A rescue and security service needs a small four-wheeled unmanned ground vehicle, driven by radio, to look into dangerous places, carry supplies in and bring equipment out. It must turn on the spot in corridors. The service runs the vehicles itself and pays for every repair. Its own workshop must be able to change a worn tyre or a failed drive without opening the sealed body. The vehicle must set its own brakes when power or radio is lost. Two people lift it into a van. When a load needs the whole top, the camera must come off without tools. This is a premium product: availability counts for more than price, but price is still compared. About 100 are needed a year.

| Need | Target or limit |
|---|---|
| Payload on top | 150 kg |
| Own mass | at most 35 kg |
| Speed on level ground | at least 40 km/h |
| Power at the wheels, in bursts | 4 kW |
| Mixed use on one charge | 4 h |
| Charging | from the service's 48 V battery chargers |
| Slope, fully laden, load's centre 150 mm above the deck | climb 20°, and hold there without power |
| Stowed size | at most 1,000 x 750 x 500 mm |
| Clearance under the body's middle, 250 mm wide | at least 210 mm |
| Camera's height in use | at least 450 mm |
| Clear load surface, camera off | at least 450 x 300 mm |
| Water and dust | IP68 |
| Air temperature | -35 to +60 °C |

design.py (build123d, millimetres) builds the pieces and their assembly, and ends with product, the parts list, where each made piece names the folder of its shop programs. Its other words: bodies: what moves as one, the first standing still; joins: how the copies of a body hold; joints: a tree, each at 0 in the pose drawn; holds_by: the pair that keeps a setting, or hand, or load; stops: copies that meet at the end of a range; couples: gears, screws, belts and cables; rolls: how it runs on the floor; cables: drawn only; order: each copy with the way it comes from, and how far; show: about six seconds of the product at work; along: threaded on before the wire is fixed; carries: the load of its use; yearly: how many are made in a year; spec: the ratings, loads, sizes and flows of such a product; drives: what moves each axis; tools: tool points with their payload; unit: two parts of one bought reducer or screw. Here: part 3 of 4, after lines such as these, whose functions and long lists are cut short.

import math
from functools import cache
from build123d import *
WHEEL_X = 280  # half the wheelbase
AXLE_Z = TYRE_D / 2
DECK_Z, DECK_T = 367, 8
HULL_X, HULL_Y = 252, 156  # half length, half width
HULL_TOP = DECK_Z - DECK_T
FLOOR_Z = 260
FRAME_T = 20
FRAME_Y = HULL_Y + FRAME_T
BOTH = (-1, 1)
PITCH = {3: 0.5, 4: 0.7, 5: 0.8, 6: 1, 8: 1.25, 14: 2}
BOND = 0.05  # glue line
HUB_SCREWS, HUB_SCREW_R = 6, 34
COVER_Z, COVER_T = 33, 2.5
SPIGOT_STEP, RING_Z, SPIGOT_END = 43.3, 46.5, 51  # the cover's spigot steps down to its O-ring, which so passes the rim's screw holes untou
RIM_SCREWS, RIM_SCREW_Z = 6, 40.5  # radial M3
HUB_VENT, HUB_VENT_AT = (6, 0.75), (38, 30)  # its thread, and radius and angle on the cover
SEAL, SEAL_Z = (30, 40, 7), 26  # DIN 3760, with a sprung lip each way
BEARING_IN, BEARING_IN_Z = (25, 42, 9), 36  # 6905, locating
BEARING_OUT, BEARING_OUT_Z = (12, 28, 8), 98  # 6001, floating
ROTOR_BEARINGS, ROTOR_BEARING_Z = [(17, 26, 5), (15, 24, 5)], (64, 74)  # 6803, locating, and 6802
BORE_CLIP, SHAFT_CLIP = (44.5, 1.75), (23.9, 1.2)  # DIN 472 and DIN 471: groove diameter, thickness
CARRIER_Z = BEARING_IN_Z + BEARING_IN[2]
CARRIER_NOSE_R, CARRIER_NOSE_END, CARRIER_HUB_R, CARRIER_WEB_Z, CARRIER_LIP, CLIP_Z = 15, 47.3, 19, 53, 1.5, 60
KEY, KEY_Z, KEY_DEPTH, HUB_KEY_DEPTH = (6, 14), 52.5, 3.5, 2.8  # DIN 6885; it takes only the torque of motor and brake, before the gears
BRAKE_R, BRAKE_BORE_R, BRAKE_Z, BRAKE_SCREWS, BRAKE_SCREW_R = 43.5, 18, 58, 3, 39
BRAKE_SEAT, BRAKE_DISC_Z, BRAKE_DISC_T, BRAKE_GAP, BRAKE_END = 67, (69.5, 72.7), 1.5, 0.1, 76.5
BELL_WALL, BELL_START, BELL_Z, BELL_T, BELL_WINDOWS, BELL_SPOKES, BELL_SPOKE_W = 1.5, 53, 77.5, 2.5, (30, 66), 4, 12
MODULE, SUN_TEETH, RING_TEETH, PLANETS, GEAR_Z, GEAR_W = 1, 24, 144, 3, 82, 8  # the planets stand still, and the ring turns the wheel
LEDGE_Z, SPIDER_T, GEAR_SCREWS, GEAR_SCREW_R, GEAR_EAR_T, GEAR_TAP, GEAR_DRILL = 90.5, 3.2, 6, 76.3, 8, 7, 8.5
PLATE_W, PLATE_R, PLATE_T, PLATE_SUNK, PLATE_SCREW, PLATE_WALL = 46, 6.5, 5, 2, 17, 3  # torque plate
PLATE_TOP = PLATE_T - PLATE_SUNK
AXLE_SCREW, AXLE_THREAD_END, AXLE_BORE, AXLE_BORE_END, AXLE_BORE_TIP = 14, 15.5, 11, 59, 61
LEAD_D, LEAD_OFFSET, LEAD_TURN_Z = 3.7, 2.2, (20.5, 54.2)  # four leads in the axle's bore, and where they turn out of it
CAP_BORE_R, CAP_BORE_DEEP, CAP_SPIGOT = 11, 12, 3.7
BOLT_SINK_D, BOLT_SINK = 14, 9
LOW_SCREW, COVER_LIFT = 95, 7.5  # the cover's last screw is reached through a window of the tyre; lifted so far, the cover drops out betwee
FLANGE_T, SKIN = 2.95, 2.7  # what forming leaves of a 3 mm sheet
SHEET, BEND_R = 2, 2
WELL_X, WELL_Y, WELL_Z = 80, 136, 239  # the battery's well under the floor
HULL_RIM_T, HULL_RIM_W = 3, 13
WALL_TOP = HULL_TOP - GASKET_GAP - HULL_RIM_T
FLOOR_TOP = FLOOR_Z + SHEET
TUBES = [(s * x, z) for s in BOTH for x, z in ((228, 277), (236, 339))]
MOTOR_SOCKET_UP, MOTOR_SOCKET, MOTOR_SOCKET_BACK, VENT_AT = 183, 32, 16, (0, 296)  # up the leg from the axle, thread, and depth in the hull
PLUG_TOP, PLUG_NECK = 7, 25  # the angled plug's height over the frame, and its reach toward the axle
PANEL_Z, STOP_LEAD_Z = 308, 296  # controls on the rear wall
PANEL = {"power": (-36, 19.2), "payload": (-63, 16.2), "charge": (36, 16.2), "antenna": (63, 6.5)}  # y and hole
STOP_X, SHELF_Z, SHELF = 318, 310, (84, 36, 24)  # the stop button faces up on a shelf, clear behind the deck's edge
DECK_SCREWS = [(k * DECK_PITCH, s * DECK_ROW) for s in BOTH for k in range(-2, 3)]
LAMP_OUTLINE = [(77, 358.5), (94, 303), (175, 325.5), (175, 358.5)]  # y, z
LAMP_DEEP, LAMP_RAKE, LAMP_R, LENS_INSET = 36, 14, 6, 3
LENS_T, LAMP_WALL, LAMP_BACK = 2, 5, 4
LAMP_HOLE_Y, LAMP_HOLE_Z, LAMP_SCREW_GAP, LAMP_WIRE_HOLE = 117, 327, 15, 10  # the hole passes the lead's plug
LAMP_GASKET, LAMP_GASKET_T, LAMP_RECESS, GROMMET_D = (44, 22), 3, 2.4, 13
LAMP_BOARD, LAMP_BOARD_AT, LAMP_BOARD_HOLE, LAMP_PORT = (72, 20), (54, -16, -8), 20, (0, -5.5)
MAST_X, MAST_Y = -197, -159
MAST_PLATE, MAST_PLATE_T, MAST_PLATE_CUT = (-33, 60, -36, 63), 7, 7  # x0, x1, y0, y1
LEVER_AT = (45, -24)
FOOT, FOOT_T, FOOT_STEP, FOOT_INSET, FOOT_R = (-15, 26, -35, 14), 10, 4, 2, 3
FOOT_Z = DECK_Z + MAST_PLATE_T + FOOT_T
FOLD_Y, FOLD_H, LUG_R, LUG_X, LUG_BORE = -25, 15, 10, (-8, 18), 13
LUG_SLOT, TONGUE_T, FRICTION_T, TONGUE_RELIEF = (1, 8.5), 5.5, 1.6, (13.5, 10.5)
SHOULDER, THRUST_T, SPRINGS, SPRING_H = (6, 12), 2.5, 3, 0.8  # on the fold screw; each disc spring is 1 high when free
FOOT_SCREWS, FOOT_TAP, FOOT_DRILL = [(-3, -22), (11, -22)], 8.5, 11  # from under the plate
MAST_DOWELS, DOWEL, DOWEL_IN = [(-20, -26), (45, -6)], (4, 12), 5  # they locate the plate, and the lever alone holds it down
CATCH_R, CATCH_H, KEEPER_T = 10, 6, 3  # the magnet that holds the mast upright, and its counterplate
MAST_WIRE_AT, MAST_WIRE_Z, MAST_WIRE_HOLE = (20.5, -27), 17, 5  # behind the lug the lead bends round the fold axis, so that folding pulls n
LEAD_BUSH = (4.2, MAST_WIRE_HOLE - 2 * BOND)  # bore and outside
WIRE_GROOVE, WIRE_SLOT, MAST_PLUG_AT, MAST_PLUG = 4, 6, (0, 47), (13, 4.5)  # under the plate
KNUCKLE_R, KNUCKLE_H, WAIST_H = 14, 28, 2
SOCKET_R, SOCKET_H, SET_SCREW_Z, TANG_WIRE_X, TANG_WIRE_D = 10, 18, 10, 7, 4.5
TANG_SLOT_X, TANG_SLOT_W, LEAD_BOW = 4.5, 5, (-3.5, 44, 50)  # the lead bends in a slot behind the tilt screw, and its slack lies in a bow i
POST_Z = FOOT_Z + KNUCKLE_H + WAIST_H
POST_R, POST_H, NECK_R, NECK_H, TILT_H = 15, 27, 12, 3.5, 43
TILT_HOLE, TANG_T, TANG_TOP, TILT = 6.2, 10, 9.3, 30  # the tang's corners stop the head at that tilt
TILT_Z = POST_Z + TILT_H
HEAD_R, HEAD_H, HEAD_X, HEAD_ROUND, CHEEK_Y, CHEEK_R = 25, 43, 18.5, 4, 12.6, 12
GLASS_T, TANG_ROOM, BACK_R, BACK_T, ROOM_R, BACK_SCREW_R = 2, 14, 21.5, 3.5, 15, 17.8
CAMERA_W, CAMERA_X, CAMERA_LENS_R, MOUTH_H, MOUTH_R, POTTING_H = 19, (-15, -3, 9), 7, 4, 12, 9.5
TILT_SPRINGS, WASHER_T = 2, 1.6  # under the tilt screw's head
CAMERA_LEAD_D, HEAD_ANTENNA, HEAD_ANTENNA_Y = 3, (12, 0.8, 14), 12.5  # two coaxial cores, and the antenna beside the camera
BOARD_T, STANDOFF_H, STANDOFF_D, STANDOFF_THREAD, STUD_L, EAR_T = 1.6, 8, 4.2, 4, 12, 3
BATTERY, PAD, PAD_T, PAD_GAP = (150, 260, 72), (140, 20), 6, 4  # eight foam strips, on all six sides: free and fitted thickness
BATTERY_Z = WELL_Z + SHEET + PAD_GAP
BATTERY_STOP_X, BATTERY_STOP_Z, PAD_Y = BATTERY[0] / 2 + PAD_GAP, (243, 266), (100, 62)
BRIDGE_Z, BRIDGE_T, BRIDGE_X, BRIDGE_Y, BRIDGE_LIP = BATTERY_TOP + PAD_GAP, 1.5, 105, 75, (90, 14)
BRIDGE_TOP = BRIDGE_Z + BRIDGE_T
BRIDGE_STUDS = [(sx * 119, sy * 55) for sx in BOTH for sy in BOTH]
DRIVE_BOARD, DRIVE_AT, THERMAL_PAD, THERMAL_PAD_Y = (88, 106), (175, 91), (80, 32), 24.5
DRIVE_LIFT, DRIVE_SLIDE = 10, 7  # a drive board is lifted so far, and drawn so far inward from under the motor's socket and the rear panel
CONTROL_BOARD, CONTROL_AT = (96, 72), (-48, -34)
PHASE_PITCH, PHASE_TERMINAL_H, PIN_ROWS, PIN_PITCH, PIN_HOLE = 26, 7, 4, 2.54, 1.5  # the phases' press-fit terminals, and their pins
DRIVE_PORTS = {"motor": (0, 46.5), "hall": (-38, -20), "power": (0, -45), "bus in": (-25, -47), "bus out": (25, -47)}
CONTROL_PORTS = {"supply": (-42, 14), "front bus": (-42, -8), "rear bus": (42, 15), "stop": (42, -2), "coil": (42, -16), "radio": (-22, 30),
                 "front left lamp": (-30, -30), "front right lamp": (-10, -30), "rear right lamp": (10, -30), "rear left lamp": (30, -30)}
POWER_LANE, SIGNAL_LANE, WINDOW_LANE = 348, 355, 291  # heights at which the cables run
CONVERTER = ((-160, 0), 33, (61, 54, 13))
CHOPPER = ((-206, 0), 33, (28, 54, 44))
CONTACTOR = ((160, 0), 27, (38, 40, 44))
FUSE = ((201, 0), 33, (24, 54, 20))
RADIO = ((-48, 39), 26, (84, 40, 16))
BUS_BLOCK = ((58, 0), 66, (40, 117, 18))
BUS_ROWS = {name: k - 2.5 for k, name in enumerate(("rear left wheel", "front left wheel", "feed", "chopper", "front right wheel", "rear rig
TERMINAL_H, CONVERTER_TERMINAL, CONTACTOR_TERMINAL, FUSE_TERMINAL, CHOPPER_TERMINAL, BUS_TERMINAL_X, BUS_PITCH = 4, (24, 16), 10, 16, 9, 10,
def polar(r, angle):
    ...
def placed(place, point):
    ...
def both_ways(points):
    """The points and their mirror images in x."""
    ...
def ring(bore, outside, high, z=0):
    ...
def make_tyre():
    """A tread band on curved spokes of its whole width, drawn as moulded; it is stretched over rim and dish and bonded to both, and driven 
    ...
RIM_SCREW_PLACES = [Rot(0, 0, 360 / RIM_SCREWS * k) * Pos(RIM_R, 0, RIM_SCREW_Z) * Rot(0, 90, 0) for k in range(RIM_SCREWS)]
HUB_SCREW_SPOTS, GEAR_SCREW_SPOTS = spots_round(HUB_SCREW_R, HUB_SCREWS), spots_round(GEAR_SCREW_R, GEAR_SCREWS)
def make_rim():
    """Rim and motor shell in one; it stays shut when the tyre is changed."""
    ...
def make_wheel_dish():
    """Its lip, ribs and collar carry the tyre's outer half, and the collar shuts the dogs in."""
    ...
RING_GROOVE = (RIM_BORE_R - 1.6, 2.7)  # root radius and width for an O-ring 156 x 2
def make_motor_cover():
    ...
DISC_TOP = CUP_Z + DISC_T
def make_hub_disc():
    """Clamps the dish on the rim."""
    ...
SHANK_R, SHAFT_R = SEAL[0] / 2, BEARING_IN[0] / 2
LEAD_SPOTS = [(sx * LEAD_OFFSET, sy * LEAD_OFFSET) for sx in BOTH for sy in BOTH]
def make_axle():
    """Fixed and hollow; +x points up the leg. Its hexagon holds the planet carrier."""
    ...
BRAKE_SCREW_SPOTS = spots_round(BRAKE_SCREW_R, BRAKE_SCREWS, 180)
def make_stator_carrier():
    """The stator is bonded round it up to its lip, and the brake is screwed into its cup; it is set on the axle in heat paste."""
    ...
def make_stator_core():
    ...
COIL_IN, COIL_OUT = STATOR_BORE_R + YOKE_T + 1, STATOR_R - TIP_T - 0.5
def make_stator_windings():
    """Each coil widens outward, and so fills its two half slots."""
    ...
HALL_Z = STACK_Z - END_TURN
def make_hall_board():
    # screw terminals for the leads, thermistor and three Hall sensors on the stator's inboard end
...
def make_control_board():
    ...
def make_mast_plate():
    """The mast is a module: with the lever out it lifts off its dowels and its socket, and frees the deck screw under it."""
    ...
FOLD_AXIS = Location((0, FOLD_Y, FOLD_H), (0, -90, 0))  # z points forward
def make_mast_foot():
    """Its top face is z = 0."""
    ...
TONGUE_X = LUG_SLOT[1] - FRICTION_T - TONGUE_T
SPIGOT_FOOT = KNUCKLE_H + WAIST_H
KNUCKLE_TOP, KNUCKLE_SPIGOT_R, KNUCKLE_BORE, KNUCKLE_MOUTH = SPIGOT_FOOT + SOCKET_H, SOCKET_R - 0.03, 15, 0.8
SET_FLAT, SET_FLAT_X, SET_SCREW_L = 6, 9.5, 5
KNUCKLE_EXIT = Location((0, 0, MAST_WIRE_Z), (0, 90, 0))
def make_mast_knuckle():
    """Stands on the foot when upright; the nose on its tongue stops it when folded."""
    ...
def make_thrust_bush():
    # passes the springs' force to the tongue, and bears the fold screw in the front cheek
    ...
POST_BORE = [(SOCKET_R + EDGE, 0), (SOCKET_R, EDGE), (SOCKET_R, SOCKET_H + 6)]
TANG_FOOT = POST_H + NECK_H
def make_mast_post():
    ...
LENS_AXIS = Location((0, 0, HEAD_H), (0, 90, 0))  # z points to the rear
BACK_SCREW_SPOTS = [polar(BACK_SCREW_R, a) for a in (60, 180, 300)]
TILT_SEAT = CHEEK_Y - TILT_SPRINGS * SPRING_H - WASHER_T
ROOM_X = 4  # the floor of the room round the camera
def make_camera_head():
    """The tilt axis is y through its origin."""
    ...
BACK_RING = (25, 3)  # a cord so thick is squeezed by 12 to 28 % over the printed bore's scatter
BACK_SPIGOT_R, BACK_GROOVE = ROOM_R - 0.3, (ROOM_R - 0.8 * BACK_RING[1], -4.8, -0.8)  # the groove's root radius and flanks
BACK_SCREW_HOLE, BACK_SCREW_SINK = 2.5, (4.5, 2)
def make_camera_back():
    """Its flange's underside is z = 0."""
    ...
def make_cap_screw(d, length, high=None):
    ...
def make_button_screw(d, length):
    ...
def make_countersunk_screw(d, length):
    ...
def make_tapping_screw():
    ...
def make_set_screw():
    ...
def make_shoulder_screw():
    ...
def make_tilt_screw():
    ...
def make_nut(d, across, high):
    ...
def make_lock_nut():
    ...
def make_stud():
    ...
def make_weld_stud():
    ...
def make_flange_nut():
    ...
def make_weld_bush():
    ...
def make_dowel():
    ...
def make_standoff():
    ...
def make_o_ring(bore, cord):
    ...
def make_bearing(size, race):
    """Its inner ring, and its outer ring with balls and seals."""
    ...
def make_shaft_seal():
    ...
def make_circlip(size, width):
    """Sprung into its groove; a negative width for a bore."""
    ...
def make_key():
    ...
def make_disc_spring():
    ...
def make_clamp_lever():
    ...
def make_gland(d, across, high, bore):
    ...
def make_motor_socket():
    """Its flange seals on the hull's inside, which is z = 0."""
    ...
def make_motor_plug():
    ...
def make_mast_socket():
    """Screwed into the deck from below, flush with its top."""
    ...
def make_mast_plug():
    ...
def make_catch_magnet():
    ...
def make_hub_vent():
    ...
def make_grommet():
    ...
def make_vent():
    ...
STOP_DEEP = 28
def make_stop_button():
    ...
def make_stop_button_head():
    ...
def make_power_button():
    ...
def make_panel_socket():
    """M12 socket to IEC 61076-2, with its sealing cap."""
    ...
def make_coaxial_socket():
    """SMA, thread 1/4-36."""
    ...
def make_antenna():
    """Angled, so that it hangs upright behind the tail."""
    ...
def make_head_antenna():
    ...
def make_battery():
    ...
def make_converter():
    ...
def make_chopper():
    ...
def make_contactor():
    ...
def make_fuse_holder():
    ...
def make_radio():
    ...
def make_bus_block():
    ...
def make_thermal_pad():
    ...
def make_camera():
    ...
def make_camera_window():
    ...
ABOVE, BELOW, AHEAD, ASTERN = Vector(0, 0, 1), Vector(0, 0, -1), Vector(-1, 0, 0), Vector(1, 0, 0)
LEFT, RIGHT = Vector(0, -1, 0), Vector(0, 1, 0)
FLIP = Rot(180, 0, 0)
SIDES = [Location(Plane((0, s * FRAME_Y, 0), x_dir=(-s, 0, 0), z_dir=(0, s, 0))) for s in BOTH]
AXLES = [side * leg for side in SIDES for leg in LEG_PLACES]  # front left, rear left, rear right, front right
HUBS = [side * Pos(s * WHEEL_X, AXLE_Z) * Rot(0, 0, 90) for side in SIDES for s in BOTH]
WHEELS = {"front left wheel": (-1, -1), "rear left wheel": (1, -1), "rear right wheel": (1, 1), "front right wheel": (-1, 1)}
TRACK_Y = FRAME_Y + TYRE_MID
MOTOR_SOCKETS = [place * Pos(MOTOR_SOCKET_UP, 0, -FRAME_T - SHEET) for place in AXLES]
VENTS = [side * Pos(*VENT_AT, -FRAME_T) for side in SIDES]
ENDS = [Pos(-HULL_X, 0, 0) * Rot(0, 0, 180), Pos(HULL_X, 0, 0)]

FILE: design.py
LAMP_FACES = [Location(LAMP_FACE), Location(Plane((LAMP_DEEP, -LAMP_OUTLINE[0][0], LAMP_OUTLINE[0][1]), x_dir=(*polar(1, -90 - LAMP_RAKE), 0), z_dir=(*polar(-1, -LAMP_RAKE), 0)))]
LENSES = [end * face * Pos(0, 0, s * LENS_T / 2) for end in ENDS for face, s in zip(LAMP_FACES, BOTH)]
LAMP_BOARDS = [end * place for end in ENDS for place in (LAMP_FACES[0] * Pos(*LAMP_BOARD_AT), LAMP_FACES[1] * Pos(*LAMP_BOARD_AT[:2], -LAMP_BOARD_AT[2]) * Rot(0, 180, 0))]
LAMP_MOUNTS = [end * Location((0, s * LAMP_HOLE_Y, LAMP_HOLE_Z), (0, 90, 90)) for end in ENDS for s in (1, -1)]
PANEL_PLACE = {name: Location((HULL_X, y, PANEL_Z), (0, 90, 0)) for name, (y, _) in PANEL.items()}
STOP, STOP_GLAND = Pos(STOP_X, 0, SHELF_Z), Location((HULL_X, 0, STOP_LEAD_Z), (0, 90, 0))
BEHIND = Pos(0, 0, -SHEET) * FLIP
SIDE_PAD_Z = BATTERY_STOP_Z[1] - PAD[1] / 2
PADS = [  # under the battery, on the stops, on the cheeks, under the bridge
    *[Pos(0, s * PAD_Y[0], WELL_Z + SHEET) for s in BOTH], *[Location(Plane((s * BATTERY_STOP_X, 0, SIDE_PAD_Z), RIGHT, -s * ASTERN)) for s in BOTH],
    *[Location(Plane((0, s * (WELL_Y - SHEET), SIDE_PAD_Z), ASTERN, -s * RIGHT)) for s in BOTH], *[Pos(0, s * PAD_Y[1], BRIDGE_Z) * FLIP for s in BOTH]]
MAST_BASE = Pos(MAST_X, MAST_Y, DECK_Z)
MAST = Pos(MAST_X, MAST_Y, FOOT_Z)
HEAD = Pos(MAST_X, MAST_Y, TILT_Z)

DRIVE_Z, CONTROL_Z = FLOOR_Z + STANDOFF_H, BRIDGE_Z + STANDOFF_H

if __name__ == "__main__":
    tyre, rim, wheel_dish, motor_cover, hub_disc, axle, carrier = make_tyre(), make_rim(), make_wheel_dish(), make_motor_cover(), make_hub_disc(), make_axle(), make_stator_carrier()
    core, windings, hall_board, magnet_ring, rotor_bell = make_stator_core(), make_stator_windings(), make_hall_board(), make_magnet_ring(), make_rotor_bell()
    brake_body, brake_disc, sun_gear, planet_carrier, ring_gear = make_brake_body(), make_brake_disc(), make_sun_gear(), make_planet_carrier(), make_ring_gear()
    torque_plate, axle_cap, side_frame, side_cover = make_torque_plate(), make_axle_cap(), make_side_frame(), make_side_cover()
    leg_cover_left, leg_cover_right = make_leg_cover_left(), make_leg_cover_right()
    hull_side, well_cheek, cross_tube, battery_stop, battery_pad = make_hull_side(), make_well_cheek(), make_cross_tube(), make_battery_stop(), make_battery_pad()
    lamp_left, lamp_right, lens, lamp_gasket, lamp_board = make_lamp_housing_left(), make_lamp_housing_right(), make_lamp_lens(), make_lamp_gasket(), make_lamp_board()
    drive_board, thermal_pad, stud, standoff, lock_nut, grommet = make_drive_board(), make_thermal_pad(), make_stud(), make_standoff(), make_lock_nut(), make_grommet()
    weld_stud, weld_bush, flange_nut, dowel = make_weld_stud(), make_weld_bush(), make_flange_nut(), make_dowel()
    (inner_in, outer_in), (inner_out, outer_out) = make_bearing(BEARING_IN, 30.3), make_bearing(BEARING_OUT, 17.1)
    (inner_rotor, outer_rotor), (inner_sun, outer_sun) = make_bearing(ROTOR_BEARINGS[0], 19.9), make_bearing(ROTOR_BEARINGS[1], 17.9)
    seal, key, bore_clip, shaft_clip, hub_vent = make_shaft_seal(), make_key(), make_circlip(BORE_CLIP, -4), make_circlip(SHAFT_CLIP, 3), make_hub_vent()
    cover_ring, m6_washer, friction_washer = make_o_ring(156, 2), ring(6.4, 12, WASHER_T), ring(6.4, 12, FRICTION_T)
    m4x8, m4x10, m4x12, m3x5, m3x14 = make_button_screw(4, 8), make_button_screw(4, 10), make_button_screw(4, 12), make_button_screw(3, 5), make_button_screw(3, 14)
    rim_screw, sun_screw, plate_screw, foot_screw = make_countersunk_screw(3, 8), make_countersunk_screw(3, 5), make_countersunk_screw(4, 12), make_countersunk_screw(4, 14)
    axle_screw, frame_screw, deck_screw, tapping_screw = make_cap_screw(AXLE_SCREW, 20, 8), make_cap_screw(8, 25), make_countersunk_screw(5, 16), make_tapping_screw()
    motor_socket, motor_plug, m32_nut, m16_nut, m12_nut = make_motor_socket(), make_motor_plug(), make_nut(MOTOR_SOCKET, 36, 3.5), make_nut(16, 19, 2.8), make_nut(12, 15, 2.8)
    vent, panel_socket, insert = make_vent(), make_panel_socket(), ring(4, 5, 6, -6)
    cap_ring, lead_seal, disc_spring = make_o_ring(19, 1.5), make_lead_seal(), make_disc_spring()
    fold, tilt = MAST * FOLD_AXIS, HEAD * Rot(90, 0, 0)
    back = HEAD * LENS_AXIS * Pos(0, 0, HEAD_X - BACK_T)
    assembly = Compound(children=[
        Location() * make_hull_pan(),  # Hull pan-1
        *[side * Pos(0, 0, -FRAME_T - SHEET) * hull_side for side in SIDES],  # Hull side
        Pos(0, 0, WALL_TOP) * make_hull_rim(),  # Hull rim-1
        Location() * make_battery_well(),  # Battery well-1
        *[side * Pos(0, 0, WELL_Y - SHEET - FRAME_Y) * well_cheek for side in SIDES],  # Well cheek
        *[Location((s * BATTERY_STOP_X, 0, sum(BATTERY_STOP_Z) / 2), (0, 90 * s, 0)) * battery_stop for s in BOTH],  # Battery stop
        *[Location((x, 0, z), (90, 0, 0)) * cross_tube for x, z in TUBES],  # Cross tube
        Location(Plane((HULL_X + SHELF[0] / 2, 0, SHELF_Z), RIGHT, BELOW)) * make_stop_shelf(),  # Stop shelf-1
        *[side * side_frame for side in SIDES],  # Side frame
        *[side * Pos(x, z, -BOLT_SINK) * frame_screw for side in SIDES for x, z in TUBES],  # Frame screw
        *[side * side_cover for side in SIDES],  # Side cover
        *[side * Pos(x, z, FLANGE_T) * m4x8 for side in SIDES for x, z in COVER_SCREWS],  # Cover screw
        *[side * leg_cover_left for side in SIDES],  # Leg cover left
        *[side * leg_cover_right for side in SIDES],  # Leg cover right
        *[side * Pos(x, z, FLANGE_T) * m4x8 for side in SIDES for x, z in both_ways(LEG_COVER_SCREWS)],  # Leg cover screw
        Pos(0, 0, WALL_TOP + HULL_RIM_T) * make_deck_gasket(),  # Deck gasket-1
        Pos(0, 0, DECK_Z) * make_deck(),  # Deck-1
        Pos(0, 0, DECK_Z) * make_deck_mat(),  # Deck mat-1
        *[Pos(x, y, DECK_Z - 0.1) * deck_screw for x, y in DECK_SCREWS],  # Deck screw
        *[place * Pos(0, 0, -PLATE_SUNK) * torque_plate for place in AXLES],  # Torque plate
        *[place * Pos(x, y, PLATE_TOP - 0.12) * plate_screw for place in AXLES for x, y in PLATE_SCREW_SPOTS],  # Torque plate screw
        *[place * axle for place in AXLES],  # Axle
        *[place * Pos(0, 0, CAP_BORE_DEEP - FRAME_T) * FLIP * axle_screw for place in AXLES],  # Axle screw
        *[place * Pos(0, 0, -FRAME_T) * axle_cap for place in AXLES],  # Axle cap
        *[place * Pos(0, 0, CAP_GROOVE[2] + CAP_GROOVE[1] / 2 - FRAME_T) * cap_ring for place in AXLES],  # Cap O-ring
        *[place * lead_seal for place in AXLES],  # Lead seal
        *[place * Location((KEY_DEPTH - SHAFT_R, 0, KEY_Z), (0, -90, 0)) * key for place in AXLES],  # Key
        *[place * carrier for place in AXLES],  # Stator carrier
        *[place * Pos(0, 0, CLIP_Z) * shaft_clip for place in AXLES],  # Axle circlip
        *[place * core for place in AXLES],  # Motor stator
        *[place * windings for place in AXLES],  # Motor windings
        *[place * hall_board for place in AXLES],  # Hall sensor board
        *[place * brake_body for place in AXLES],  # Brake
        *[place * Pos(0, 0, z) * brake_disc for place in AXLES for z in BRAKE_DISC_Z],  # Brake disc
        *[place * Pos(x, y, BRAKE_SEAT) * m3x14 for place in AXLES for x, y in BRAKE_SCREW_SPOTS],  # Brake screw
        *[place * magnet_ring for place in AXLES],  # Motor rotor
        *[place * rotor_bell for place in AXLES],  # Rotor bell
        *[place * Pos(x, y, BELL_END - 0.24) * sun_screw for place in AXLES for x, y in SUN_SCREW_SPOTS],  # Sun gear screw
        *[place * sun_gear for place in AXLES],  # Sun gear
        *[place * planet_carrier for place in AXLES],  # Planet carrier
        *[hub * ring_gear for hub in HUBS],  # Ring gear
        *[hub * Pos(x, y, LEDGE_Z - GEAR_EAR_T) * FLIP * m3x14 for hub in HUBS for x, y in GEAR_SCREW_SPOTS],  # Ring gear screw
        *[place * Pos(0, 0, ROTOR_BEARING_Z[0]) * inner_rotor for place in AXLES],  # Rotor bearing inner ring
        *[place * Pos(0, 0, ROTOR_BEARING_Z[0]) * outer_rotor for place in AXLES],  # Rotor bearing outer ring
        *[place * Pos(0, 0, ROTOR_BEARING_Z[1]) * inner_sun for place in AXLES],  # Sun bearing inner ring
        *[place * Pos(0, 0, ROTOR_BEARING_Z[1]) * outer_sun for place in AXLES],  # Sun bearing outer ring
        *[place * Pos(0, 0, BEARING_IN_Z) * inner_in for place in AXLES],  # Inboard bearing inner ring
        *[place * Pos(0, 0, BEARING_OUT_Z) * inner_out for place in AXLES],  # Outboard bearing inner ring
        *[hub * Pos(0, 0, BEARING_IN_Z) * outer_in for hub in HUBS],  # Inboard bearing outer ring
        *[hub * Pos(0, 0, BEARING_OUT_Z) * outer_out for hub in HUBS],  # Outboard bearing outer ring
        *[place * Pos(0, 0, CARRIER_Z) * Rot(0, 0, -90) * bore_clip for place in AXLES],  # Bearing circlip
        *[hub * Pos(0, 0, SEAL_Z) * seal for hub in HUBS],  # Axle seal
        *[hub * motor_cover for hub in HUBS],  # Motor cover
        *[hub * Pos(0, 0, RING_Z + RING_GROOVE[1] / 2) * cover_ring for hub in HUBS],  # Cover O-ring
        *[hub * rim for hub in HUBS],  # Rim
        *[hub * place * Pos(0, 0, -0.24) * rim_screw for hub in HUBS for place in RIM_SCREW_PLACES],  # Rim screw
        *[hub * Pos(*polar(*HUB_VENT_AT), COVER_Z) * FLIP * hub_vent for hub in HUBS],  # Hub vent
        *[hub * wheel_dish for hub in HUBS],  # Wheel dish
        *[hub * hub_disc for hub in HUBS],  # Hub disc
        *[hub * Pos(x, y, DISC_TOP) * m4x12 for hub in HUBS for x, y in HUB_SCREW_SPOTS],  # Hub screw
        *[Location((sx * WHEEL_X, sy * TRACK_Y, AXLE_Z), (90, 0, 0)) * tyre for sx, sy in WHEELS.values()],  # Tyre
        *[end * lamp_left for end in ENDS],  # Lamp housing left
        *[end * lamp_right for end in ENDS],  # Lamp housing right
        *[place * lens for place in LENSES[:2]],  # Headlamp lens
        *[place * lens for place in LENSES[2:]],  # Tail lamp lens
        *[place * lamp_board for place in LAMP_BOARDS],  # Lamp board
        *[place * Pos(s * LAMP_BOARD_HOLE, 0, BOARD_T) * tapping_screw for place in LAMP_BOARDS for s in BOTH],  # Lamp board screw
        *[place * lamp_gasket for place in LAMP_MOUNTS],  # Lamp gasket
        *[place * grommet for place in LAMP_MOUNTS],  # Lamp grommet
        *[place * Pos(s * LAMP_SCREW_GAP, 0, LAMP_RECESS) * FLIP * insert for place in LAMP_MOUNTS for s in BOTH],  # Lamp insert
        *[place * Pos(s * LAMP_SCREW_GAP, 0) * BEHIND * m4x10 for place in LAMP_MOUNTS for s in BOTH],  # Lamp screw
        *[place * motor_socket for place in MOTOR_SOCKETS],  # Motor socket
        *[place * Pos(0, 0, SHEET) * m32_nut for place in MOTOR_SOCKETS],  # Motor socket nut
        *[place * motor_plug for place in MOTOR_SOCKETS],  # Motor plug
        *[place * vent for place in VENTS],  # Vent
        *[place * BEHIND * m12_nut for place in VENTS],  # Vent nut
        STOP * make_stop_button(),  # Emergency stop button-1
        STOP * make_stop_button_head(),  # Emergency stop head-1
        STOP * BEHIND * make_nut(16, 19, 4),  # Emergency stop nut-1
        STOP_GLAND * make_gland(12, 14, 19, 5),  # Stop gland-1
        STOP_GLAND * BEHIND * m12_nut,  # Gland nut-1
        PANEL_PLACE["power"] * make_power_button(),  # Power button-1
        PANEL_PLACE["power"] * BEHIND * make_nut(19, 22, 3),  # Power button nut-1
        PANEL_PLACE["payload"] * panel_socket,  # Payload socket-1
        PANEL_PLACE["charge"] * panel_socket,  # Charge socket-1
        *[PANEL_PLACE[name] * BEHIND * m16_nut for name in ("payload", "charge")],  # Socket nut
        PANEL_PLACE["antenna"] * make_antenna(),  # Antenna-1
        PANEL_PLACE["antenna"] * make_coaxial_socket(),  # Coaxial socket-1
        PANEL_PLACE["antenna"] * BEHIND * make_nut(6.3, 8, 2),  # Coaxial socket nut-1
        *[Pos(x, y, FLOOR_TOP) * weld_bush for x, y in DRIVE_BUSHES],  # Weld bush
        *[Pos(x, y, FLOOR_TOP) * weld_stud for x, y in FLOOR_STUDS],  # Weld stud
        *[Pos(x, y, FLOOR_TOP + EAR_T) * flange_nut for x, y in FLOOR_STUDS],  # Flange nut
        *[Pos(x, y, BRIDGE_Z) * standoff for x, y in CONTROL_STANDOFFS],  # Standoff
        *[Pos(x, y, z + BOARD_T) * m3x5 for spots, z in ((DRIVE_BUSHES, DRIVE_Z), (CONTROL_STANDOFFS, CONTROL_Z)) for x, y in spots],  # Board screw
        *[Pos(x, y, z) * stud for spots, z in ((BRIDGE_STUDS, FLOOR_TOP), (TOP_STUDS, BRIDGE_Z)) for x, y in spots],  # Stud
        *[Pos(x, y, z) * lock_nut for spots, z in ((BRIDGE_STUDS, FLOOR_TOP + SHEET + BRIDGE_T), (TOP_STUDS, BRIDGE_TOP + EAR_T)) for x, y in spots],  # Lock nut
        *[Pos(0, 0, DRIVE_Z) * place * drive_board for place in DRIVE_PLACES],  # Drive board
        *[place * Pos(0, THERMAL_PAD_Y, FLOOR_TOP) * thermal_pad for place in DRIVE_PLACES],  # Thermal pad
        *[place * battery_pad for place in PADS],  # Battery pad
        Pos(0, 0, BATTERY_Z) * make_battery(),  # Battery-1
        Location() * make_battery_bridge(),  # Battery bridge-1
        Pos(*CONTROL_AT, CONTROL_Z) * make_control_board(),  # Control board-1
        Pos(*RADIO[0], BRIDGE_TOP) * make_radio(),  # Radio-1
        Pos(*BUS_BLOCK[0], BRIDGE_TOP) * make_bus_block(),  # Distribution block-1
        Pos(*CONVERTER[0], FLOOR_TOP) * make_converter(),  # Converter-1
        Pos(*CONTACTOR[0], FLOOR_TOP) * make_contactor(),  # Contactor-1
        Pos(*FUSE[0], FLOOR_TOP) * make_fuse_holder(),  # Fuse-1
        Pos(*CHOPPER[0], FLOOR_TOP) * make_chopper(),  # Brake chopper-1
        Pos(*DECK_SOCKET, HULL_TOP) * make_mast_socket(),  # Mast socket-1
        Pos(*DECK_SOCKET, DECK_Z) * make_mast_plug(),  # Mast plug-1
        MAST_BASE * make_mast_plate(),  # Mast plate-1
        *[MAST_BASE * Pos(x, y, DOWEL_IN - DOWEL[1]) * dowel for x, y in MAST_DOWELS],  # Mast dowel
        MAST * make_mast_foot(),  # Mast foot-1
        *[MAST_BASE * Pos(x, y, 0.12) * FLIP * foot_screw for x, y in FOOT_SCREWS],  # Mast screw
        MAST * Pos(*MAST_WIRE_AT) * ring(*LEAD_BUSH, FOOT_T, -FOOT_T),  # Foot cable bush-1
        MAST * Pos(0, 0, -CATCH_H - BOND) * make_catch_magnet(),  # Mast catch magnet-1
        MAST * Pos(*LEVER_AT, -FOOT_T) * m6_washer,  # Lever washer-1
        MAST * Pos(*LEVER_AT, WASHER_T - FOOT_T) * make_clamp_lever(),  # Clamp lever-1
        MAST * make_mast_knuckle(),  # Mast knuckle-1
        MAST * ring(4.5, 2 * CATCH_R, KEEPER_T),  # Mast catch plate-1
        MAST * KNUCKLE_EXIT * ring(*LEAD_BUSH, KNUCKLE_R - KNUCKLE_BORE / 2, KNUCKLE_BORE / 2),  # Knuckle cable bush-1
        fold * Pos(0, 0, -LUG_SLOT[1]) * friction_washer,  # Fold washer-1
        fold * Pos(0, 0, -TONGUE_X) * make_thrust_bush(),  # Thrust bush-1
        *[fold * Pos(0, 0, THRUST_T - TONGUE_X + (k + 0.5) * SPRING_H) * Rot(180 * k, 0, 0) * disc_spring for k in range(SPRINGS)],  # Disc spring
        fold * Pos(0, 0, SHOULDER[1] - LUG_SLOT[1]) * make_shoulder_screw(),  # Fold screw-1
        Pos(MAST_X, MAST_Y, POST_Z) * make_mast_post(),  # Mast post-1
        Pos(MAST_X + TANG_WIRE_X, MAST_Y, POST_Z) * ring(3.5, TANG_WIRE_D - 2 * BOND, TANG_FOOT - POST_BORE[-1][1], POST_BORE[-1][1]),  # Post cable bush-1
        Location((MAST_X + SET_FLAT_X + SET_SCREW_L, MAST_Y, POST_Z + SET_SCREW_Z), (0, 90, 0)) * make_set_screw(),  # Set screw-1
        HEAD * make_camera_head(),  # Camera head-1
        *[HEAD * Rot(-90 * s, 0, 0) * Pos(0, 0, TANG_T / 2) * friction_washer for s in BOTH],  # Tilt washer
        HEAD * Rot(-90, 0, 0) * Pos(0, 0, CHEEK_Y) * ring(6, 7, 6, -6),  # Tilt insert-1
        tilt * Pos(0, 0, TILT_SEAT) * m6_washer,  # Tilt spring washer-1
        *[tilt * Pos(0, 0, CHEEK_Y - (k + 0.5) * SPRING_H) * Rot(180 * k, 0, 0) * disc_spring for k in range(TILT_SPRINGS)],  # Tilt disc spring
        tilt * Pos(0, 0, CHEEK_Y) * make_tilt_screw(),  # Tilt screw-1
        HEAD * LENS_AXIS * Pos(0, 0, 0.5 - HEAD_X) * make_camera_window(),  # Camera window-1
        HEAD * LENS_AXIS * make_camera(),  # Camera-1
        HEAD * LENS_AXIS * Pos(0, HEAD_ANTENNA_Y, ROOM_X) * make_head_antenna(),  # Mast antenna-1
        HEAD * Pos(TANG_WIRE_X, 0, TANG_ROOM + MOUTH_H) * ring(CAMERA_LEAD_D, TANG_WIRE_D, POTTING_H),  # Camera potting-1
        back * make_camera_back(),  # Camera back-1
        back * Pos(0, 0, sum(BACK_GROOVE[1:]) / 2) * make_o_ring(*BACK_RING),  # Camera O-ring-1
        *[back * Pos(x, y, BACK_T - BACK_SCREW_SINK[1]) * tapping_screw for x, y in BACK_SCREW_SPOTS],  # Camera screw
    ])

# ================================================================ harness
def waypoint(body, at, way):
    return [body, [round(v, 2) for v in at], [round(v, 3) for v in way]]


def cable(d, colour, corners, bodies=()):
    """Straight runs, bent at each corner to three diameters; bodies names what holds the first points, if not the hull."""
    points = [Vector(corner) for corner in corners]
    ways = [(b - a).normalized() for a, b in zip(points, points[1:])]
    through = [(points[0], ways[0])]
    for point, before, after in zip(points[1:], ways, ways[1:]):
        back = 3.05 * d * math.tan(math.radians(before.get_angle(after)) / 2)
        through += [(point - before * back, before), (point + after * back, after)]
    through.append((points[-1], ways[-1]))
    holders = [*bodies, *["hull"] * len(through)]
    return {"d": d, "finish": f"{colour} rubber", "through": [waypoint(body, *point) for body, point in zip(holders, through)]}


def drive_port(index, name):
    return (*placed(DRIVE_PLACES[index], DRIVE_PORTS[name]), DRIVE_Z + BOARD_T)


def control_port(name):
    x, y = CONTROL_PORTS[name]
    return CONTROL_AT[0] + x, CONTROL_AT[1] + y, CONTROL_Z + BOARD_T


def at_height(point, z):
    return point[0], point[1], z


def rising(name):
    """A lead that rises from a socket of the control board to the signal lane."""
    return [control_port(name), at_height(control_port(name), SIGNAL_LANE)]


def way_in(place, points):
    return [(place * Pos(*point)).position for point in points]


def motor_lead(index, x, y):
    """From the stator through the axle, and up the leg under the cover to its plug; the four lie side by side there."""
    row, (near, far) = math.copysign(LEAD_D + 0.1, y) * (1.5 if x > 0 else 0.5), LEAD_TURN_Z
    far -= math.copysign((LEAD_D + 0.1) / 2, x)
    way = [(COIL_IN - 3, row, HALL_Z + 1.5), (28, y, far), (x, y, far), (x, y, near + x), (38, row, PLUG_TOP / 2), (MOTOR_SOCKET_UP - PLUG_NECK, row, PLUG_TOP / 2)]
    return cable(LEAD_D, "grey" if x > 0 and y < 0 else "black", way_in(AXLES[index], way))


def brake_lead(index):
    """Through the window of the stator carrier to the terminals of the sensor board."""
    return cable(2, "yellow", way_in(AXLES[index], [(34, -12, BRAKE_Z), (34, -12, HALL_Z + 2), (COIL_IN - 4.5, -12, HALL_Z + 1)]))


def board_leads(index):
    """From a motor's socket to its drive board: three phases, whose lugs lie on the terminals, and the sensors with the brake."""
    x, y, z = (MOTOR_SOCKETS[index] * Pos(0, 0, -MOTOR_SOCKET_BACK)).position
    (px, py, pz), hall = drive_port(index, "motor"), drive_port(index, "hall")
    bow, lug = y - math.copysign(4 * LEAD_D, y), pz + PHASE_TERMINAL_H + LEAD_D / 2
    phases = [cable(LEAD_D, "black", [(x + 4.5 * k, y, z), (x + 4.5 * k, bow, z), (px + k * PHASE_PITCH, bow, lug), (px + k * PHASE_PITCH, py, lug)]) for k in (-1, 0, 1)]
    return [*phases, cable(LEAD_D, "grey", [(x, y, z + 5), (x, 0.8 * y, z + 5), at_height(hall, z + 5), hall])]

def camera_cable():
    """Potted in the head; it bends at the tilt axis and draws its slack from the bow; it leaves the knuckle at the side and bends round the fold axis, clear of the stop faces."""
    head = cable(CAMERA_LEAD_D, "black", way_in(HEAD, [(TANG_WIRE_X, 0, HEAD_H - CAMERA_W / 2), (TANG_WIRE_X, 0, TANG_ROOM / 2)]), ["camera"] * 2)
    groove, down = 0.1 + CAMERA_LEAD_D / 2 - FOOT_T - MAST_PLATE_T, (MAST_WIRE_AT[0], MAST_WIRE_AT[1] - 0.5)
    plug = Vector(MAST_PLUG_AT) + (Vector(MAST_WIRE_AT) - Vector(MAST_PLUG_AT)).normalized() * (MAST_PLUG[0] / 2)
    bow, low, high = LEAD_BOW
    way = [(TANG_WIRE_X, 0, SPIGOT_FOOT + TILT_H - TANG_ROOM / 2), (TANG_WIRE_X, 0, high), (bow, 0, low), (bow, 0, MAST_WIRE_Z), (down[0], 0, MAST_WIRE_Z), (*down, MAST_WIRE_Z),
           (*down, groove), (plug.X, plug.Y, groove)]
    return head | {"through": [*head["through"], *cable(CAMERA_LEAD_D, "black", way_in(MAST, way), ["mast"] * 10)["through"]]}


def antenna_branch():
    """The lead's second core, round the camera to the antenna in the head."""
    r, z = HEAD_ANTENNA_Y, ROOM_X + 3.5
    return cable(1.1, "grey", way_in(HEAD * LENS_AXIS, [(r, CAMERA_LEAD_D / 2, z), (r, r - 5, z), (r - 5, r, z), (0, r, z), (0, r, ROOM_X)]), ["camera"] * 8)


def bus_stud(row, side):
    return BUS_BLOCK[0][0] + side * BUS_TERMINAL_X, BUS_ROWS[row] * BUS_PITCH, POWER_LANE


def drive_supply(index, row):
    socket = drive_port(index, "power")
    side = math.copysign(1, socket[0])
    start = bus_stud(row, -side)
    return cable(7, "orange", [start, (side * BRIDGE_X, start[1], POWER_LANE), at_height(socket, POWER_LANE), socket])


def lamp_cable(name, sx, sy):
    y = sy * LAMP_HOLE_Y
    plug = min(((place * Pos(*LAMP_PORT)).position for place in LAMP_BOARDS), key=lambda at: math.dist((at.X, at.Y), (sx * HULL_X, y)))
    return cable(3, "black", [*rising(name), (sx * 150, y, SIGNAL_LANE), (sx * 205, y, LAMP_HOLE_Z), (sx * (HULL_X + LAMP_BACK + 1), y, LAMP_HOLE_Z), plug])


def bus_cable(start, end):
    return cable(4, "grey", [*start, at_height(end, start[-1][2]), end])


def terminal(unit, x, y, base=FLOOR_TOP):
    return unit[0][0] + x, unit[0][1] + y, base + unit[2][2] + TERMINAL_H


FUSE_IN, FUSE_OUT = (terminal(FUSE, 0, s * FUSE_TERMINAL) for s in BOTH)
CONTACTOR_OUT, CONTACTOR_IN = (terminal(CONTACTOR, 0, s * CONTACTOR_TERMINAL) for s in BOTH)
CONVERTER_IN, CONVERTER_OUT = (terminal(CONVERTER, CONVERTER_TERMINAL[0], s * CONVERTER_TERMINAL[1]) for s in BOTH)
BUS_MINUS, BUS_PLUS = (bus_stud("feed", s) for s in BOTH)
BATTERY_END = BATTERY[0] / 2
RADIO_X, RADIO_Y, RADIO_TOP = *RADIO[0], BRIDGE_TOP + RADIO[2][2]
PANEL_Y = {name: y for name, (y, _) in PANEL.items()}
CHOPPER_IN, STOP_LOOP = terminal(CHOPPER, 0, CHOPPER_TERMINAL), (STOP_X - 28, SHELF_Z - STOP_DEEP - 16)
CABLES = [
    *[motor_lead(i, x, y) for i in range(4) for x, y in LEAD_SPOTS],
    *[brake_lead(i) for i in range(4)],
    *[lead for i in range(4) for lead in board_leads(i)],
    cable(7, "red", [(BATTERY_END, -30, WINDOW_LANE), (FUSE_IN[0] - 14, -30, WINDOW_LANE), at_height(FUSE_IN, FUSE_IN[2] + 3.5)]),
    cable(7, "red", [FUSE_OUT, at_height(FUSE_OUT, CONTACTOR_IN[2] + 3.5), at_height(CONTACTOR_IN, CONTACTOR_IN[2] + 3.5)]),
    cable(7, "red", [CONTACTOR_OUT, at_height(CONTACTOR_OUT, POWER_LANE), BUS_PLUS]),
    cable(7, "black", [(BATTERY_END, 0, WINDOW_LANE), (129, 0, WINDOW_LANE), (129, 0, POWER_LANE), (BUS_MINUS[0] + 14, 0, POWER_LANE), BUS_MINUS]),
    *[drive_supply(i, row) for i, row in enumerate(WHEELS)],
    cable(7, "orange", [CHOPPER_IN, at_height(CHOPPER_IN, POWER_LANE), bus_stud("chopper", -1)]),
    cable(4, "orange", [(-BATTERY_END, CONVERTER_IN[1], WINDOW_LANE + 2), at_height(CONVERTER_IN, WINDOW_LANE + 2), CONVERTER_IN]),
    cable(4, "yellow", [*rising("supply"), at_height(CONVERTER_OUT, SIGNAL_LANE), CONVERTER_OUT]),
    cable(3, "grey", [*rising("battery"), (-120, 2, SIGNAL_LANE), (-120, 2, WINDOW_LANE), (-BATTERY_END, 2, WINDOW_LANE)]),
    cable(3, "grey", [(HULL_X - 37, PANEL_Y["power"], PANEL_Z), (150, PANEL_Y["power"], PANEL_Z), (125, -42, WINDOW_LANE + 6), (BATTERY_END, -42, WINDOW_LANE + 6)]),
    cable(5, "orange", [(HULL_X - 19, PANEL_Y["charge"], PANEL_Z), (150, PANEL_Y["charge"], PANEL_Z), (125, 40, WINDOW_LANE + 6), (BATTERY_END, 40, WINDOW_LANE + 6)]),
    cable(4, "yellow", [*rising("stop"), (192, -24, SIGNAL_LANE), (215, 0, STOP_LEAD_Z), (STOP_LOOP[0], 0, STOP_LEAD_Z), (STOP_LOOP[0], 0, STOP_LOOP[1]), (STOP_X, 0, STOP_LOOP[1]), (STOP_X, 0, SHELF_Z - STOP_DEEP)]),
    cable(3, "yellow", [*rising("coil"), (CONTACTOR[0][0] - 15, -33, SIGNAL_LANE), (CONTACTOR[0][0] - 15, -33, 300), (CONTACTOR[0][0] - 15, -CONTACTOR[2][1] / 2, 300)]),
    cable(4, "grey", [*rising("payload"), (20, -70, SIGNAL_LANE), (205, PANEL_Y["payload"] - 7, SIGNAL_LANE), (205, PANEL_Y["payload"], PANEL_Z), (HULL_X - 19, PANEL_Y["payload"], PANEL_Z)]),
    cable(3, "grey", [*rising("radio"), (RADIO_X - 22, RADIO_Y, SIGNAL_LANE), (RADIO_X - 22, RADIO_Y, RADIO_TOP)]),
    cable(3, "brown", [(RADIO_X + 30, RADIO_Y, RADIO_TOP), (RADIO_X + 30, RADIO_Y, SIGNAL_LANE), (40, 70, SIGNAL_LANE), (205, 70, SIGNAL_LANE), (205, PANEL_Y["antenna"], PANEL_Z), (HULL_X - 14, PANEL_Y["antenna"], PANEL_Z)]),
    *[lamp_cable(name.replace("wheel", "lamp"), sx, sy) for name, (sx, sy) in WHEELS.items()],
    *[bus_cable(rising(name), drive_port(i, "bus in")) for name, i in (("front bus", 0), ("rear bus", 1))],
    *[bus_cable([drive_port(a, "bus out"), at_height(drive_port(a, "bus out"), 328)], drive_port(b, "bus in")) for a, b in ((0, 3), (1, 2))],
    camera_cable(),
    antenna_branch(),
    cable(CAMERA_LEAD_D, "black", [(*DECK_SOCKET, HULL_TOP - 16), (*DECK_SOCKET, 330), (-140, -85, 330), (-135, RADIO_Y, 330), (RADIO_X - RADIO[2][0] / 2, RADIO_Y, 330)]),
]


# ================================================================ order of assembly
def copies(name, first, count=1):
    return [f"{name}-{first + k}" for k in range(count)]


def put(what, way, travel=60):
    return {"put": [what] if isinstance(what, str) else list(what), "from": [round(v, 4) for v in Vector(way)], "travel": travel}


def poured(what):
    return {"put": [what], "in_place": "poured"}


def group(name, first, *steps):
    return {"group": name, "steps": [{"put": [first] if isinstance(first, str) else first}, *steps]}


def along(place):
    return Plane(place).z_dir


LAMPS = [("Lamp housing left-1", "Headlamp lens-1"), ("Lamp housing right-1", "Headlamp lens-2"), ("Lamp housing left-2", "Tail lamp lens-1"), ("Lamp housing right-2", "Tail lamp lens-2")]


def share(name, n, count):
    """The copies that belong to wheel or side n."""
    return copies(name, count * (n - 1) + 1, count)


def each(steps, count):
    return [step for n in range(1, count + 1) for step in steps(n)]


def bearing(name, n):
    return [f"{name} bearing outer ring-{n}", f"{name} bearing inner ring-{n}"]


def hull_steps():
    return [
        {"put": ["Hull pan-1"]},
        put([*copies("Weld bush", 1, 16), *copies("Weld stud", 1, 8)], ABOVE, 120),
        group("well", "Battery well-1", put(copies("Stud", 1, 4), BELOW, 20), put(copies("Battery stop", 1, 2), ABOVE), put("Well cheek-1", LEFT), put("Well cheek-2", RIGHT)),
        put("@well", ABOVE, 130), put("Hull side-1", LEFT), put("Hull side-2", RIGHT), put(copies("Cross tube", 1, 4), RIGHT, 330), put("Hull rim-1", ABOVE), put("Stop shelf-1", ASTERN),
        *[{"put": share("Motor socket", n, 2), "path": [list(35 * way), list(80 * ABOVE)]} for n, way in ((1, RIGHT), (2, LEFT))],
        put([*copies("Motor socket nut", 1, 2), "Vent-1"], LEFT, 20), put([*copies("Motor socket nut", 3, 2), "Vent-2"], RIGHT, 20),
        put("Vent nut-1", RIGHT, 15), put("Vent nut-2", LEFT, 15),
        put(["Stop gland-1", "Power button-1", "Payload socket-1", "Charge socket-1", "Coaxial socket-1"], ASTERN, 100), put("Antenna-1", ASTERN),
        put(["Gland nut-1", "Power button nut-1", *copies("Socket nut", 1, 2), "Coaxial socket nut-1"], AHEAD, 45),
        put(["Emergency stop button-1", "Emergency stop head-1"], ABOVE), put("Emergency stop nut-1", BELOW, 40),
    ]


def lamp_steps(n):
    """The lead is plugged on the board before the lens is bonded; its other plug passes the wall's hole."""
    housing, lens_name = LAMPS[n - 1]
    front, out = along(LAMP_BOARDS[n - 1]), along(LAMP_MOUNTS[n - 1])
    return [
        group(f"lamp {n}", housing, put(copies("Lamp insert", 2 * n - 1, 2), -out, 15), put(f"Lamp board-{n}", front, 30), put(copies("Lamp board screw", 2 * n - 1, 2), front, 30), put(lens_name, front, 20), put(f"Lamp gasket-{n}", -out, 15)),
        put(f"Lamp grommet-{n}", out, 15), put(f"@lamp {n}", out), {"put": copies("Lamp screw", 2 * n - 1, 2), "path": [list(-40 * out), list(80 * ABOVE)]},
    ]


def frame_steps(n):
    out = along(SIDES[n - 1])
    return [
        group(f"side {n}", f"Side frame-{n}", put(share("Torque plate", n, 2), out, 20), put(share("Torque plate screw", n, 4), out, 20),
              put([f"Leg cover left-{n}", f"Leg cover right-{n}"], out, 30), put(share("Leg cover screw", n, 2 * len(LEG_COVER_SCREWS)), out, 30)),
        put(f"@side {n}", out), put(share("Frame screw", n, 4), out),
    ]


def hub_steps(n):
    """The rotor runs on the axle's seats before its magnets reach the stator; the finished hub is bolted to its leg and plugged in."""
    out, down = along(AXLES[n - 1]), -Plane(AXLES[n - 1]).x_dir
    return [
        group(f"motor cover {n}", f"Motor cover-{n}", put([f"Axle seal-{n}", f"Hub vent-{n}"], -out, 20), put(bearing("Inboard", n), out, 30), put(f"Bearing circlip-{n}", out, 20), put(f"Cover O-ring-{n}", out, 20)),
        group(f"stator {n}", f"Stator carrier-{n}", put([f"Motor stator-{n}", f"Motor windings-{n}", f"Hall sensor board-{n}"], -out)),
        group(f"rotor {n}", f"Sun gear-{n}", put(bearing("Sun", n), -out, 20), put(bearing("Rotor", n), -out, 20), put(f"Rotor bell-{n}", out), put(share("Sun gear screw", n, BELL_SPOKES), out), put(f"Motor rotor-{n}", -out)),
        group(f"rim {n}", f"Rim-{n}", put(bearing("Outboard", n), -out, 80), put([f"Ring gear-{n}", f"Planet carrier-{n}"], -out, 80), put(share("Ring gear screw", n, GEAR_SCREWS), -out, 80)),
        group(f"hub {n}", f"Axle-{n}", put(f"Lead seal-{n}", -out, 50), put(f"@motor cover {n}", out, 90), {"put": [f"Key-{n}"], "path": [list((KEY_DEPTH + 0.1) * down), list(70 * out)]}, put(f"@stator {n}", out, 70), put(f"Axle circlip-{n}", out),
              put([f"Brake-{n}", *share("Brake disc", n, 2)], out), put(share("Brake screw", n, BRAKE_SCREWS), out), put(f"@rotor {n}", out), put(f"@rim {n}", out, 90),
              *[put(name, along(HUBS[n - 1] * place), 15) for name, place in zip(share("Rim screw", n, RIM_SCREWS), RIM_SCREW_PLACES)]),
        group(f"cap {n}", f"Axle cap-{n}", put(f"Cap O-ring-{n}", out, 10)),
        put(f"@hub {n}", out), put(f"Axle screw-{n}", -out, 40), put(f"@cap {n}", -out, 20), put(f"Motor plug-{n}", out, 40),
    ]


def cover_steps(n):
    out = along(SIDES[n - 1])
    return [{"put": [f"Side cover-{n}"], "path": [list(COVER_LIFT * out), list(250 * BELOW)]}, put(share("Cover screw", n, len(COVER_SCREWS)), out, 30)]


def tyre_steps(n):
    out = along(AXLES[n - 1])
    return [put(f"Tyre-{n}", out, 120), put(f"Wheel dish-{n}", out), put(f"Hub disc-{n}", out), put(share("Hub screw", n, HUB_SCREWS), out)]


def electrics_steps():
    return [
        put(copies("Thermal pad", 1, 4), ABOVE, 120),
        put(["Converter-1", "Brake chopper-1", "Contactor-1", "Fuse-1"], ABOVE, 120), put(copies("Flange nut", 1, 8), ABOVE, 120),
        *[{"put": [f"Drive board-{n}"], "path": [list(DRIVE_LIFT * ABOVE), [-sx * DRIVE_SLIDE, -sy * DRIVE_SLIDE, 0], list(120 * ABOVE)]} for n, (sx, sy) in enumerate(WHEELS.values(), 1)],
        put(copies("Board screw", 1, 16), ABOVE, 120), put(copies("Battery pad", 1, 6), ABOVE, 130), put("Battery-1", ABOVE, 130),
        group("bridge", "Battery bridge-1", put([*copies("Standoff", 1, 4), *copies("Stud", 5, 4)], BELOW, 20), put(copies("Battery pad", 7, 2), BELOW), put(["Control board-1", "Radio-1", "Distribution block-1"], ABOVE, 30),
              put([*copies("Board screw", 17, 4), *copies("Lock nut", 5, 4)], ABOVE, 30)),
        put("@bridge", ABOVE, 120), put(copies("Lock nut", 1, 4), ABOVE, 120),
        put("Deck gasket-1", ABOVE), group("deck", "Deck-1", put("Deck mat-1", ABOVE), put("Mast socket-1", BELOW, 20)), put("@deck", ABOVE), put(copies("Deck screw", 1, len(DECK_SCREWS)), ABOVE, 30),
    ]


def mast_steps():
    """The mast is built and wired on the bench, and plugs into the closed deck."""
    return [
        group("camera back", "Camera back-1", put("Camera O-ring-1", AHEAD, 20)),
        group("camera", "Camera head-1", put("Tilt insert-1", RIGHT, 15), put("Camera window-1", AHEAD, 15), put(["Camera-1", "Mast antenna-1"], ASTERN, 50), poured("Camera potting-1"), put("@camera back", ASTERN, 30),
              put(copies("Camera screw", 1, 3), ASTERN, 20)),
        group("knuckle", "Mast knuckle-1", put("Mast catch plate-1", BELOW, 15), put("Knuckle cable bush-1", ASTERN, 15)),
        group("mast", "Mast plate-1", put([*copies("Mast dowel", 1, 2), "Mast plug-1"], BELOW, 20), put("Mast foot-1", ABOVE), put(copies("Mast screw", 1, 2), BELOW, 20), put(["Foot cable bush-1", "Mast catch magnet-1"], ABOVE),
              put("Fold washer-1", ABOVE), put("@knuckle", ABOVE), put("Thrust bush-1", AHEAD, 20), *[put(spring, AHEAD, 20) for spring in copies("Disc spring", 1, SPRINGS)], put("Fold screw-1", AHEAD, 30),
              put("Mast post-1", ABOVE), put("Set screw-1", ASTERN, 15), put("Post cable bush-1", ABOVE), put("Tilt washer-1", LEFT, 15), put("Tilt washer-2", RIGHT, 15), put("@camera", ABOVE),
              put("Tilt spring washer-1", LEFT, 15), *[put(spring, LEFT, 15) for spring in copies("Tilt disc spring", 1, TILT_SPRINGS)[::-1]], put("Tilt screw-1", LEFT, 40)),
        put("@mast", ABOVE), put("Lever washer-1", ABOVE), put("Clamp lever-1", ABOVE),
    ]


# ================================================================ product
def made(folder, material, finish):
    return {"folder": folder, "material": material, "finish": finish}


def bought(name, material, finish, grams, *threads):
    piece = {"bought": name, "material": material, "finish": finish, "grams": grams}
    return piece | ({"threads": [{"male": male, "d": d, "pitch": pitch, "from": [0, 0, z0], "to": [0, 0, z1]} for male, d, pitch, z0, z1 in threads]} if threads else {})


ALLOY, FRAME_ALLOY, SHEET_ALLOY = "aluminium 6061-T6", "aluminium 7075-T6", "aluminium 5052-H32"
PAINT, DECK_PAINT, GREY_PLASTIC = "#48484a paint", "#808082 paint", "#48484a plastic"
STAINLESS = {"material": "stainless steel 304", "finish": "stainless steel"}
MOTOR = "frameless outer-rotor brushless motor 150 x 20, 24 slots, 20 magnets of N42SH, 48 V 1 kW, 8 N m, wound for 4200 rpm at 42 V, class H, with Hall sensors and thermistor"
BRAKE = "spring-applied twin-disc brake 10 N m, 48 V, 24 W to release and 3 W to hold, 87 x 18.5"
GEARS = f"planetary gear set, module {MODULE}, sun {SUN_TEETH}, ring {RING_TEETH}, {PLANETS} planets, 70 N m, greased"
MOTOR_CONNECTOR = "M32 x 1.5, keyed, 3 power contacts 120 A and 8 signal contacts, IP68"
INBOARD_BEARING = "deep-groove ball bearing 6905-2RS C3, 25 x 42 x 9"
POTTING = "two-part epoxy potting resin, -40 to 180 C"
DISC_SPRING = bought("disc spring DIN 2093 A, 12.5 x 6.2 x 0.7, 660 N", "spring steel", "blackened steel", 0.5) | {"flexible": True}
VENT, STOP_SWITCH = "pressure-equalising vent M12 x 1.5, IP68", "sealed emergency stop switch with moulded lead, 16 mm hole, 2 NC 3 A, IP68"
TURNING = {"Tyre": 1, "Rim": 1, "Wheel dish": 1, "Hub disc": 1, "Motor cover": 1, "Cover O-ring": 1, "Axle seal": 1, "Hub vent": 1, "Bearing circlip": 1, "Inboard bearing outer ring": 1, "Outboard bearing outer ring": 1,
           "Ring gear": 1, "Ring gear screw": GEAR_SCREWS, "Rim screw": RIM_SCREWS, "Hub screw": HUB_SCREWS}
SPINNING = {"Motor rotor": 1, "Rotor bell": 1, "Sun gear": 1, "Sun gear screw": BELL_SPOKES, "Brake disc": 2, "Rotor bearing outer ring": 1, "Sun bearing outer ring": 1}
ROTORS = {name.replace("wheel", "rotor"): corner for name, corner in WHEELS.items()}
WHEEL_JOINS = [("Motor rotor", "Rotor bell", "glue"), ("Motor stator", "Stator carrier", "glue"), ("Axle seal", "Motor cover", "press"), ("Inboard bearing outer ring", "Motor cover", "press"),
               ("Outboard bearing outer ring", "Rim", "press"), ("Rotor bearing outer ring", "Sun gear", "press"), ("Sun bearing outer ring", "Sun gear", "press"), ("Rotor bearing inner ring", "Axle", "glue"),
               ("Lead seal", "Axle", "press"), ("Tyre", "Rim", "glue"), ("Tyre", "Wheel dish", "glue"), ("Axle circlip", "Axle", "snap"), ("Bearing circlip", "Motor cover", "snap")]
PAD_SEATS = ["Battery well-1", "Battery well-1", "Battery stop-1", "Battery stop-2", "Well cheek-1", "Well cheek-2", "Battery bridge-1", "Battery bridge-1"]
FOLD_AT, TILT_AT = [MAST_X, MAST_Y + FOLD_Y, FOOT_Z + FOLD_H], [MAST_X, MAST_Y, TILT_Z]
NUMBERS = range(1, 5)

product = {
    "name": "Four-wheeled unmanned ground vehicle, a skid-steered robot",
    "yearly": 100,
    "pieces": {
        "Hull pan": made("hull_pan", SHEET_ALLOY, PAINT),
        "Hull side": made("hull_side", SHEET_ALLOY, PAINT),
        "Hull rim": made("hull_rim", SHEET_ALLOY, PAINT),
        "Battery well": made("battery_well", SHEET_ALLOY, PAINT),
        "Well cheek": made("well_cheek", SHEET_ALLOY, PAINT),
        "Battery stop": made("battery_stop", SHEET_ALLOY, PAINT),
        "Stop shelf": made("stop_shelf", SHEET_ALLOY, PAINT),
        "Cross tube": made("cross_tube", ALLOY, PAINT),
        "Side frame": made("side_frame", FRAME_ALLOY, PAINT),
        "Side cover": made("side_cover", "ASA", GREY_PLASTIC),
        "Leg cover left": made("leg_cover_left", "ASA", GREY_PLASTIC),
        "Leg cover right": made("leg_cover_right", "ASA", GREY_PLASTIC),
        "Deck": made("deck", ALLOY, DECK_PAINT),
        "Deck gasket": made("deck_gasket", "foam", "black foam"),
        "Deck mat": made("deck_mat", "rubber EPDM", "#7e7e80 rubber"),
        "Torque plate": made("torque_plate", "steel C45", "zinc steel"),
        "Axle": made("axle", "alloy steel 42CrMo4", "zinc steel"),
        "Axle cap": made("axle_cap", "acetal (POM)", GREY_PLASTIC),
        "Stator carrier": made("stator_carrier", ALLOY, "aluminium"),
        "Motor cover": made("motor_cover", ALLOY, PAINT),
        "Rim": made("rim", ALLOY, PAINT),
        "Rotor bell": made("rotor_bell", ALLOY, "aluminium"),
        "Wheel dish": made("wheel_dish", ALLOY, PAINT),
        "Hub disc": made("hub_disc", ALLOY, PAINT),
        "Tyre": made("tyre", "foam", "#2c2c2d rubber"),
        "Lamp housing left": made("lamp_housing_left", "PA12", PAINT),
        "Lamp housing right": made("lamp_housing_right", "PA12", PAINT),
        "Headlamp lens": made("lamp_lens", "acrylic", "white plastic"),
        "Tail lamp lens": made("lamp_lens", "acrylic", "#8c1a1a plastic"),
        "Lamp gasket": made("lamp_gasket", "rubber EPDM", "black rubber"),
        "Lamp board": made("lamp_board", "FR4", "white plastic"),
        "Drive board": made("drive_board", "FR4", "green plastic"),
        "Control board": made("control_board", "FR4", "green plastic"),
        "Battery bridge": made("battery_bridge", SHEET_ALLOY, "aluminium"),
        "Battery pad": made("battery_pad", "foam", "black foam"),
        "Mast plate": made("mast_plate", ALLOY, PAINT),
        "Mast foot": made("mast_foot", ALLOY, PAINT),
        "Mast knuckle": made("mast_knuckle", ALLOY, PAINT),
        "Thrust bush": made("thrust_bush", "phosphor bronze", "bronze"),
        "Mast post": made("mast_post", ALLOY, PAINT),
        "Camera head": made("camera_head", "PA12", PAINT),
        "Camera back": made("camera_back", "acetal (POM)", GREY_PLASTIC),
        "Motor stator": bought(MOTOR, "electrical steel M270-35A", "grey steel", 711),
        "Motor windings": bought(MOTOR, "copper", "copper", 458),
        "Hall sensor board": bought(MOTOR, "FR4", "green plastic", 5),
        "Motor rotor": bought(MOTOR, "mild steel S235", "nickel", 450),
        "Brake": bought(BRAKE, "mild steel S235", "zinc steel", 480),
        "Brake disc": bought(BRAKE, "phenolic laminate", "brown plastic", 12),
        "Sun gear": bought(GEARS, "case-hardening steel 16MnCr5", "bright steel", 98) | {"threads": [{"male": False, "d": 3, "pitch": PITCH[3], "from": [x, y, BELL_Z], "to": [x, y, SUN_FLANGE_Z]} for x, y in SUN_SCREW_SPOTS]},
        "Planet carrier": bought(GEARS, "case-hardening steel 16MnCr5", "bright steel", 358),
        "Ring gear": bought(GEARS, "alloy steel 42CrMo4", "bright steel", 195),
        # the bearings are sealed, and have C3 play for their tight seats, which the standard names leave out
        "Inboard bearing inner ring": bought(INBOARD_BEARING, "bearing steel 100Cr6", "bright steel", 14),
        "Inboard bearing outer ring": bought(INBOARD_BEARING, "bearing steel 100Cr6", "bright steel", 28),
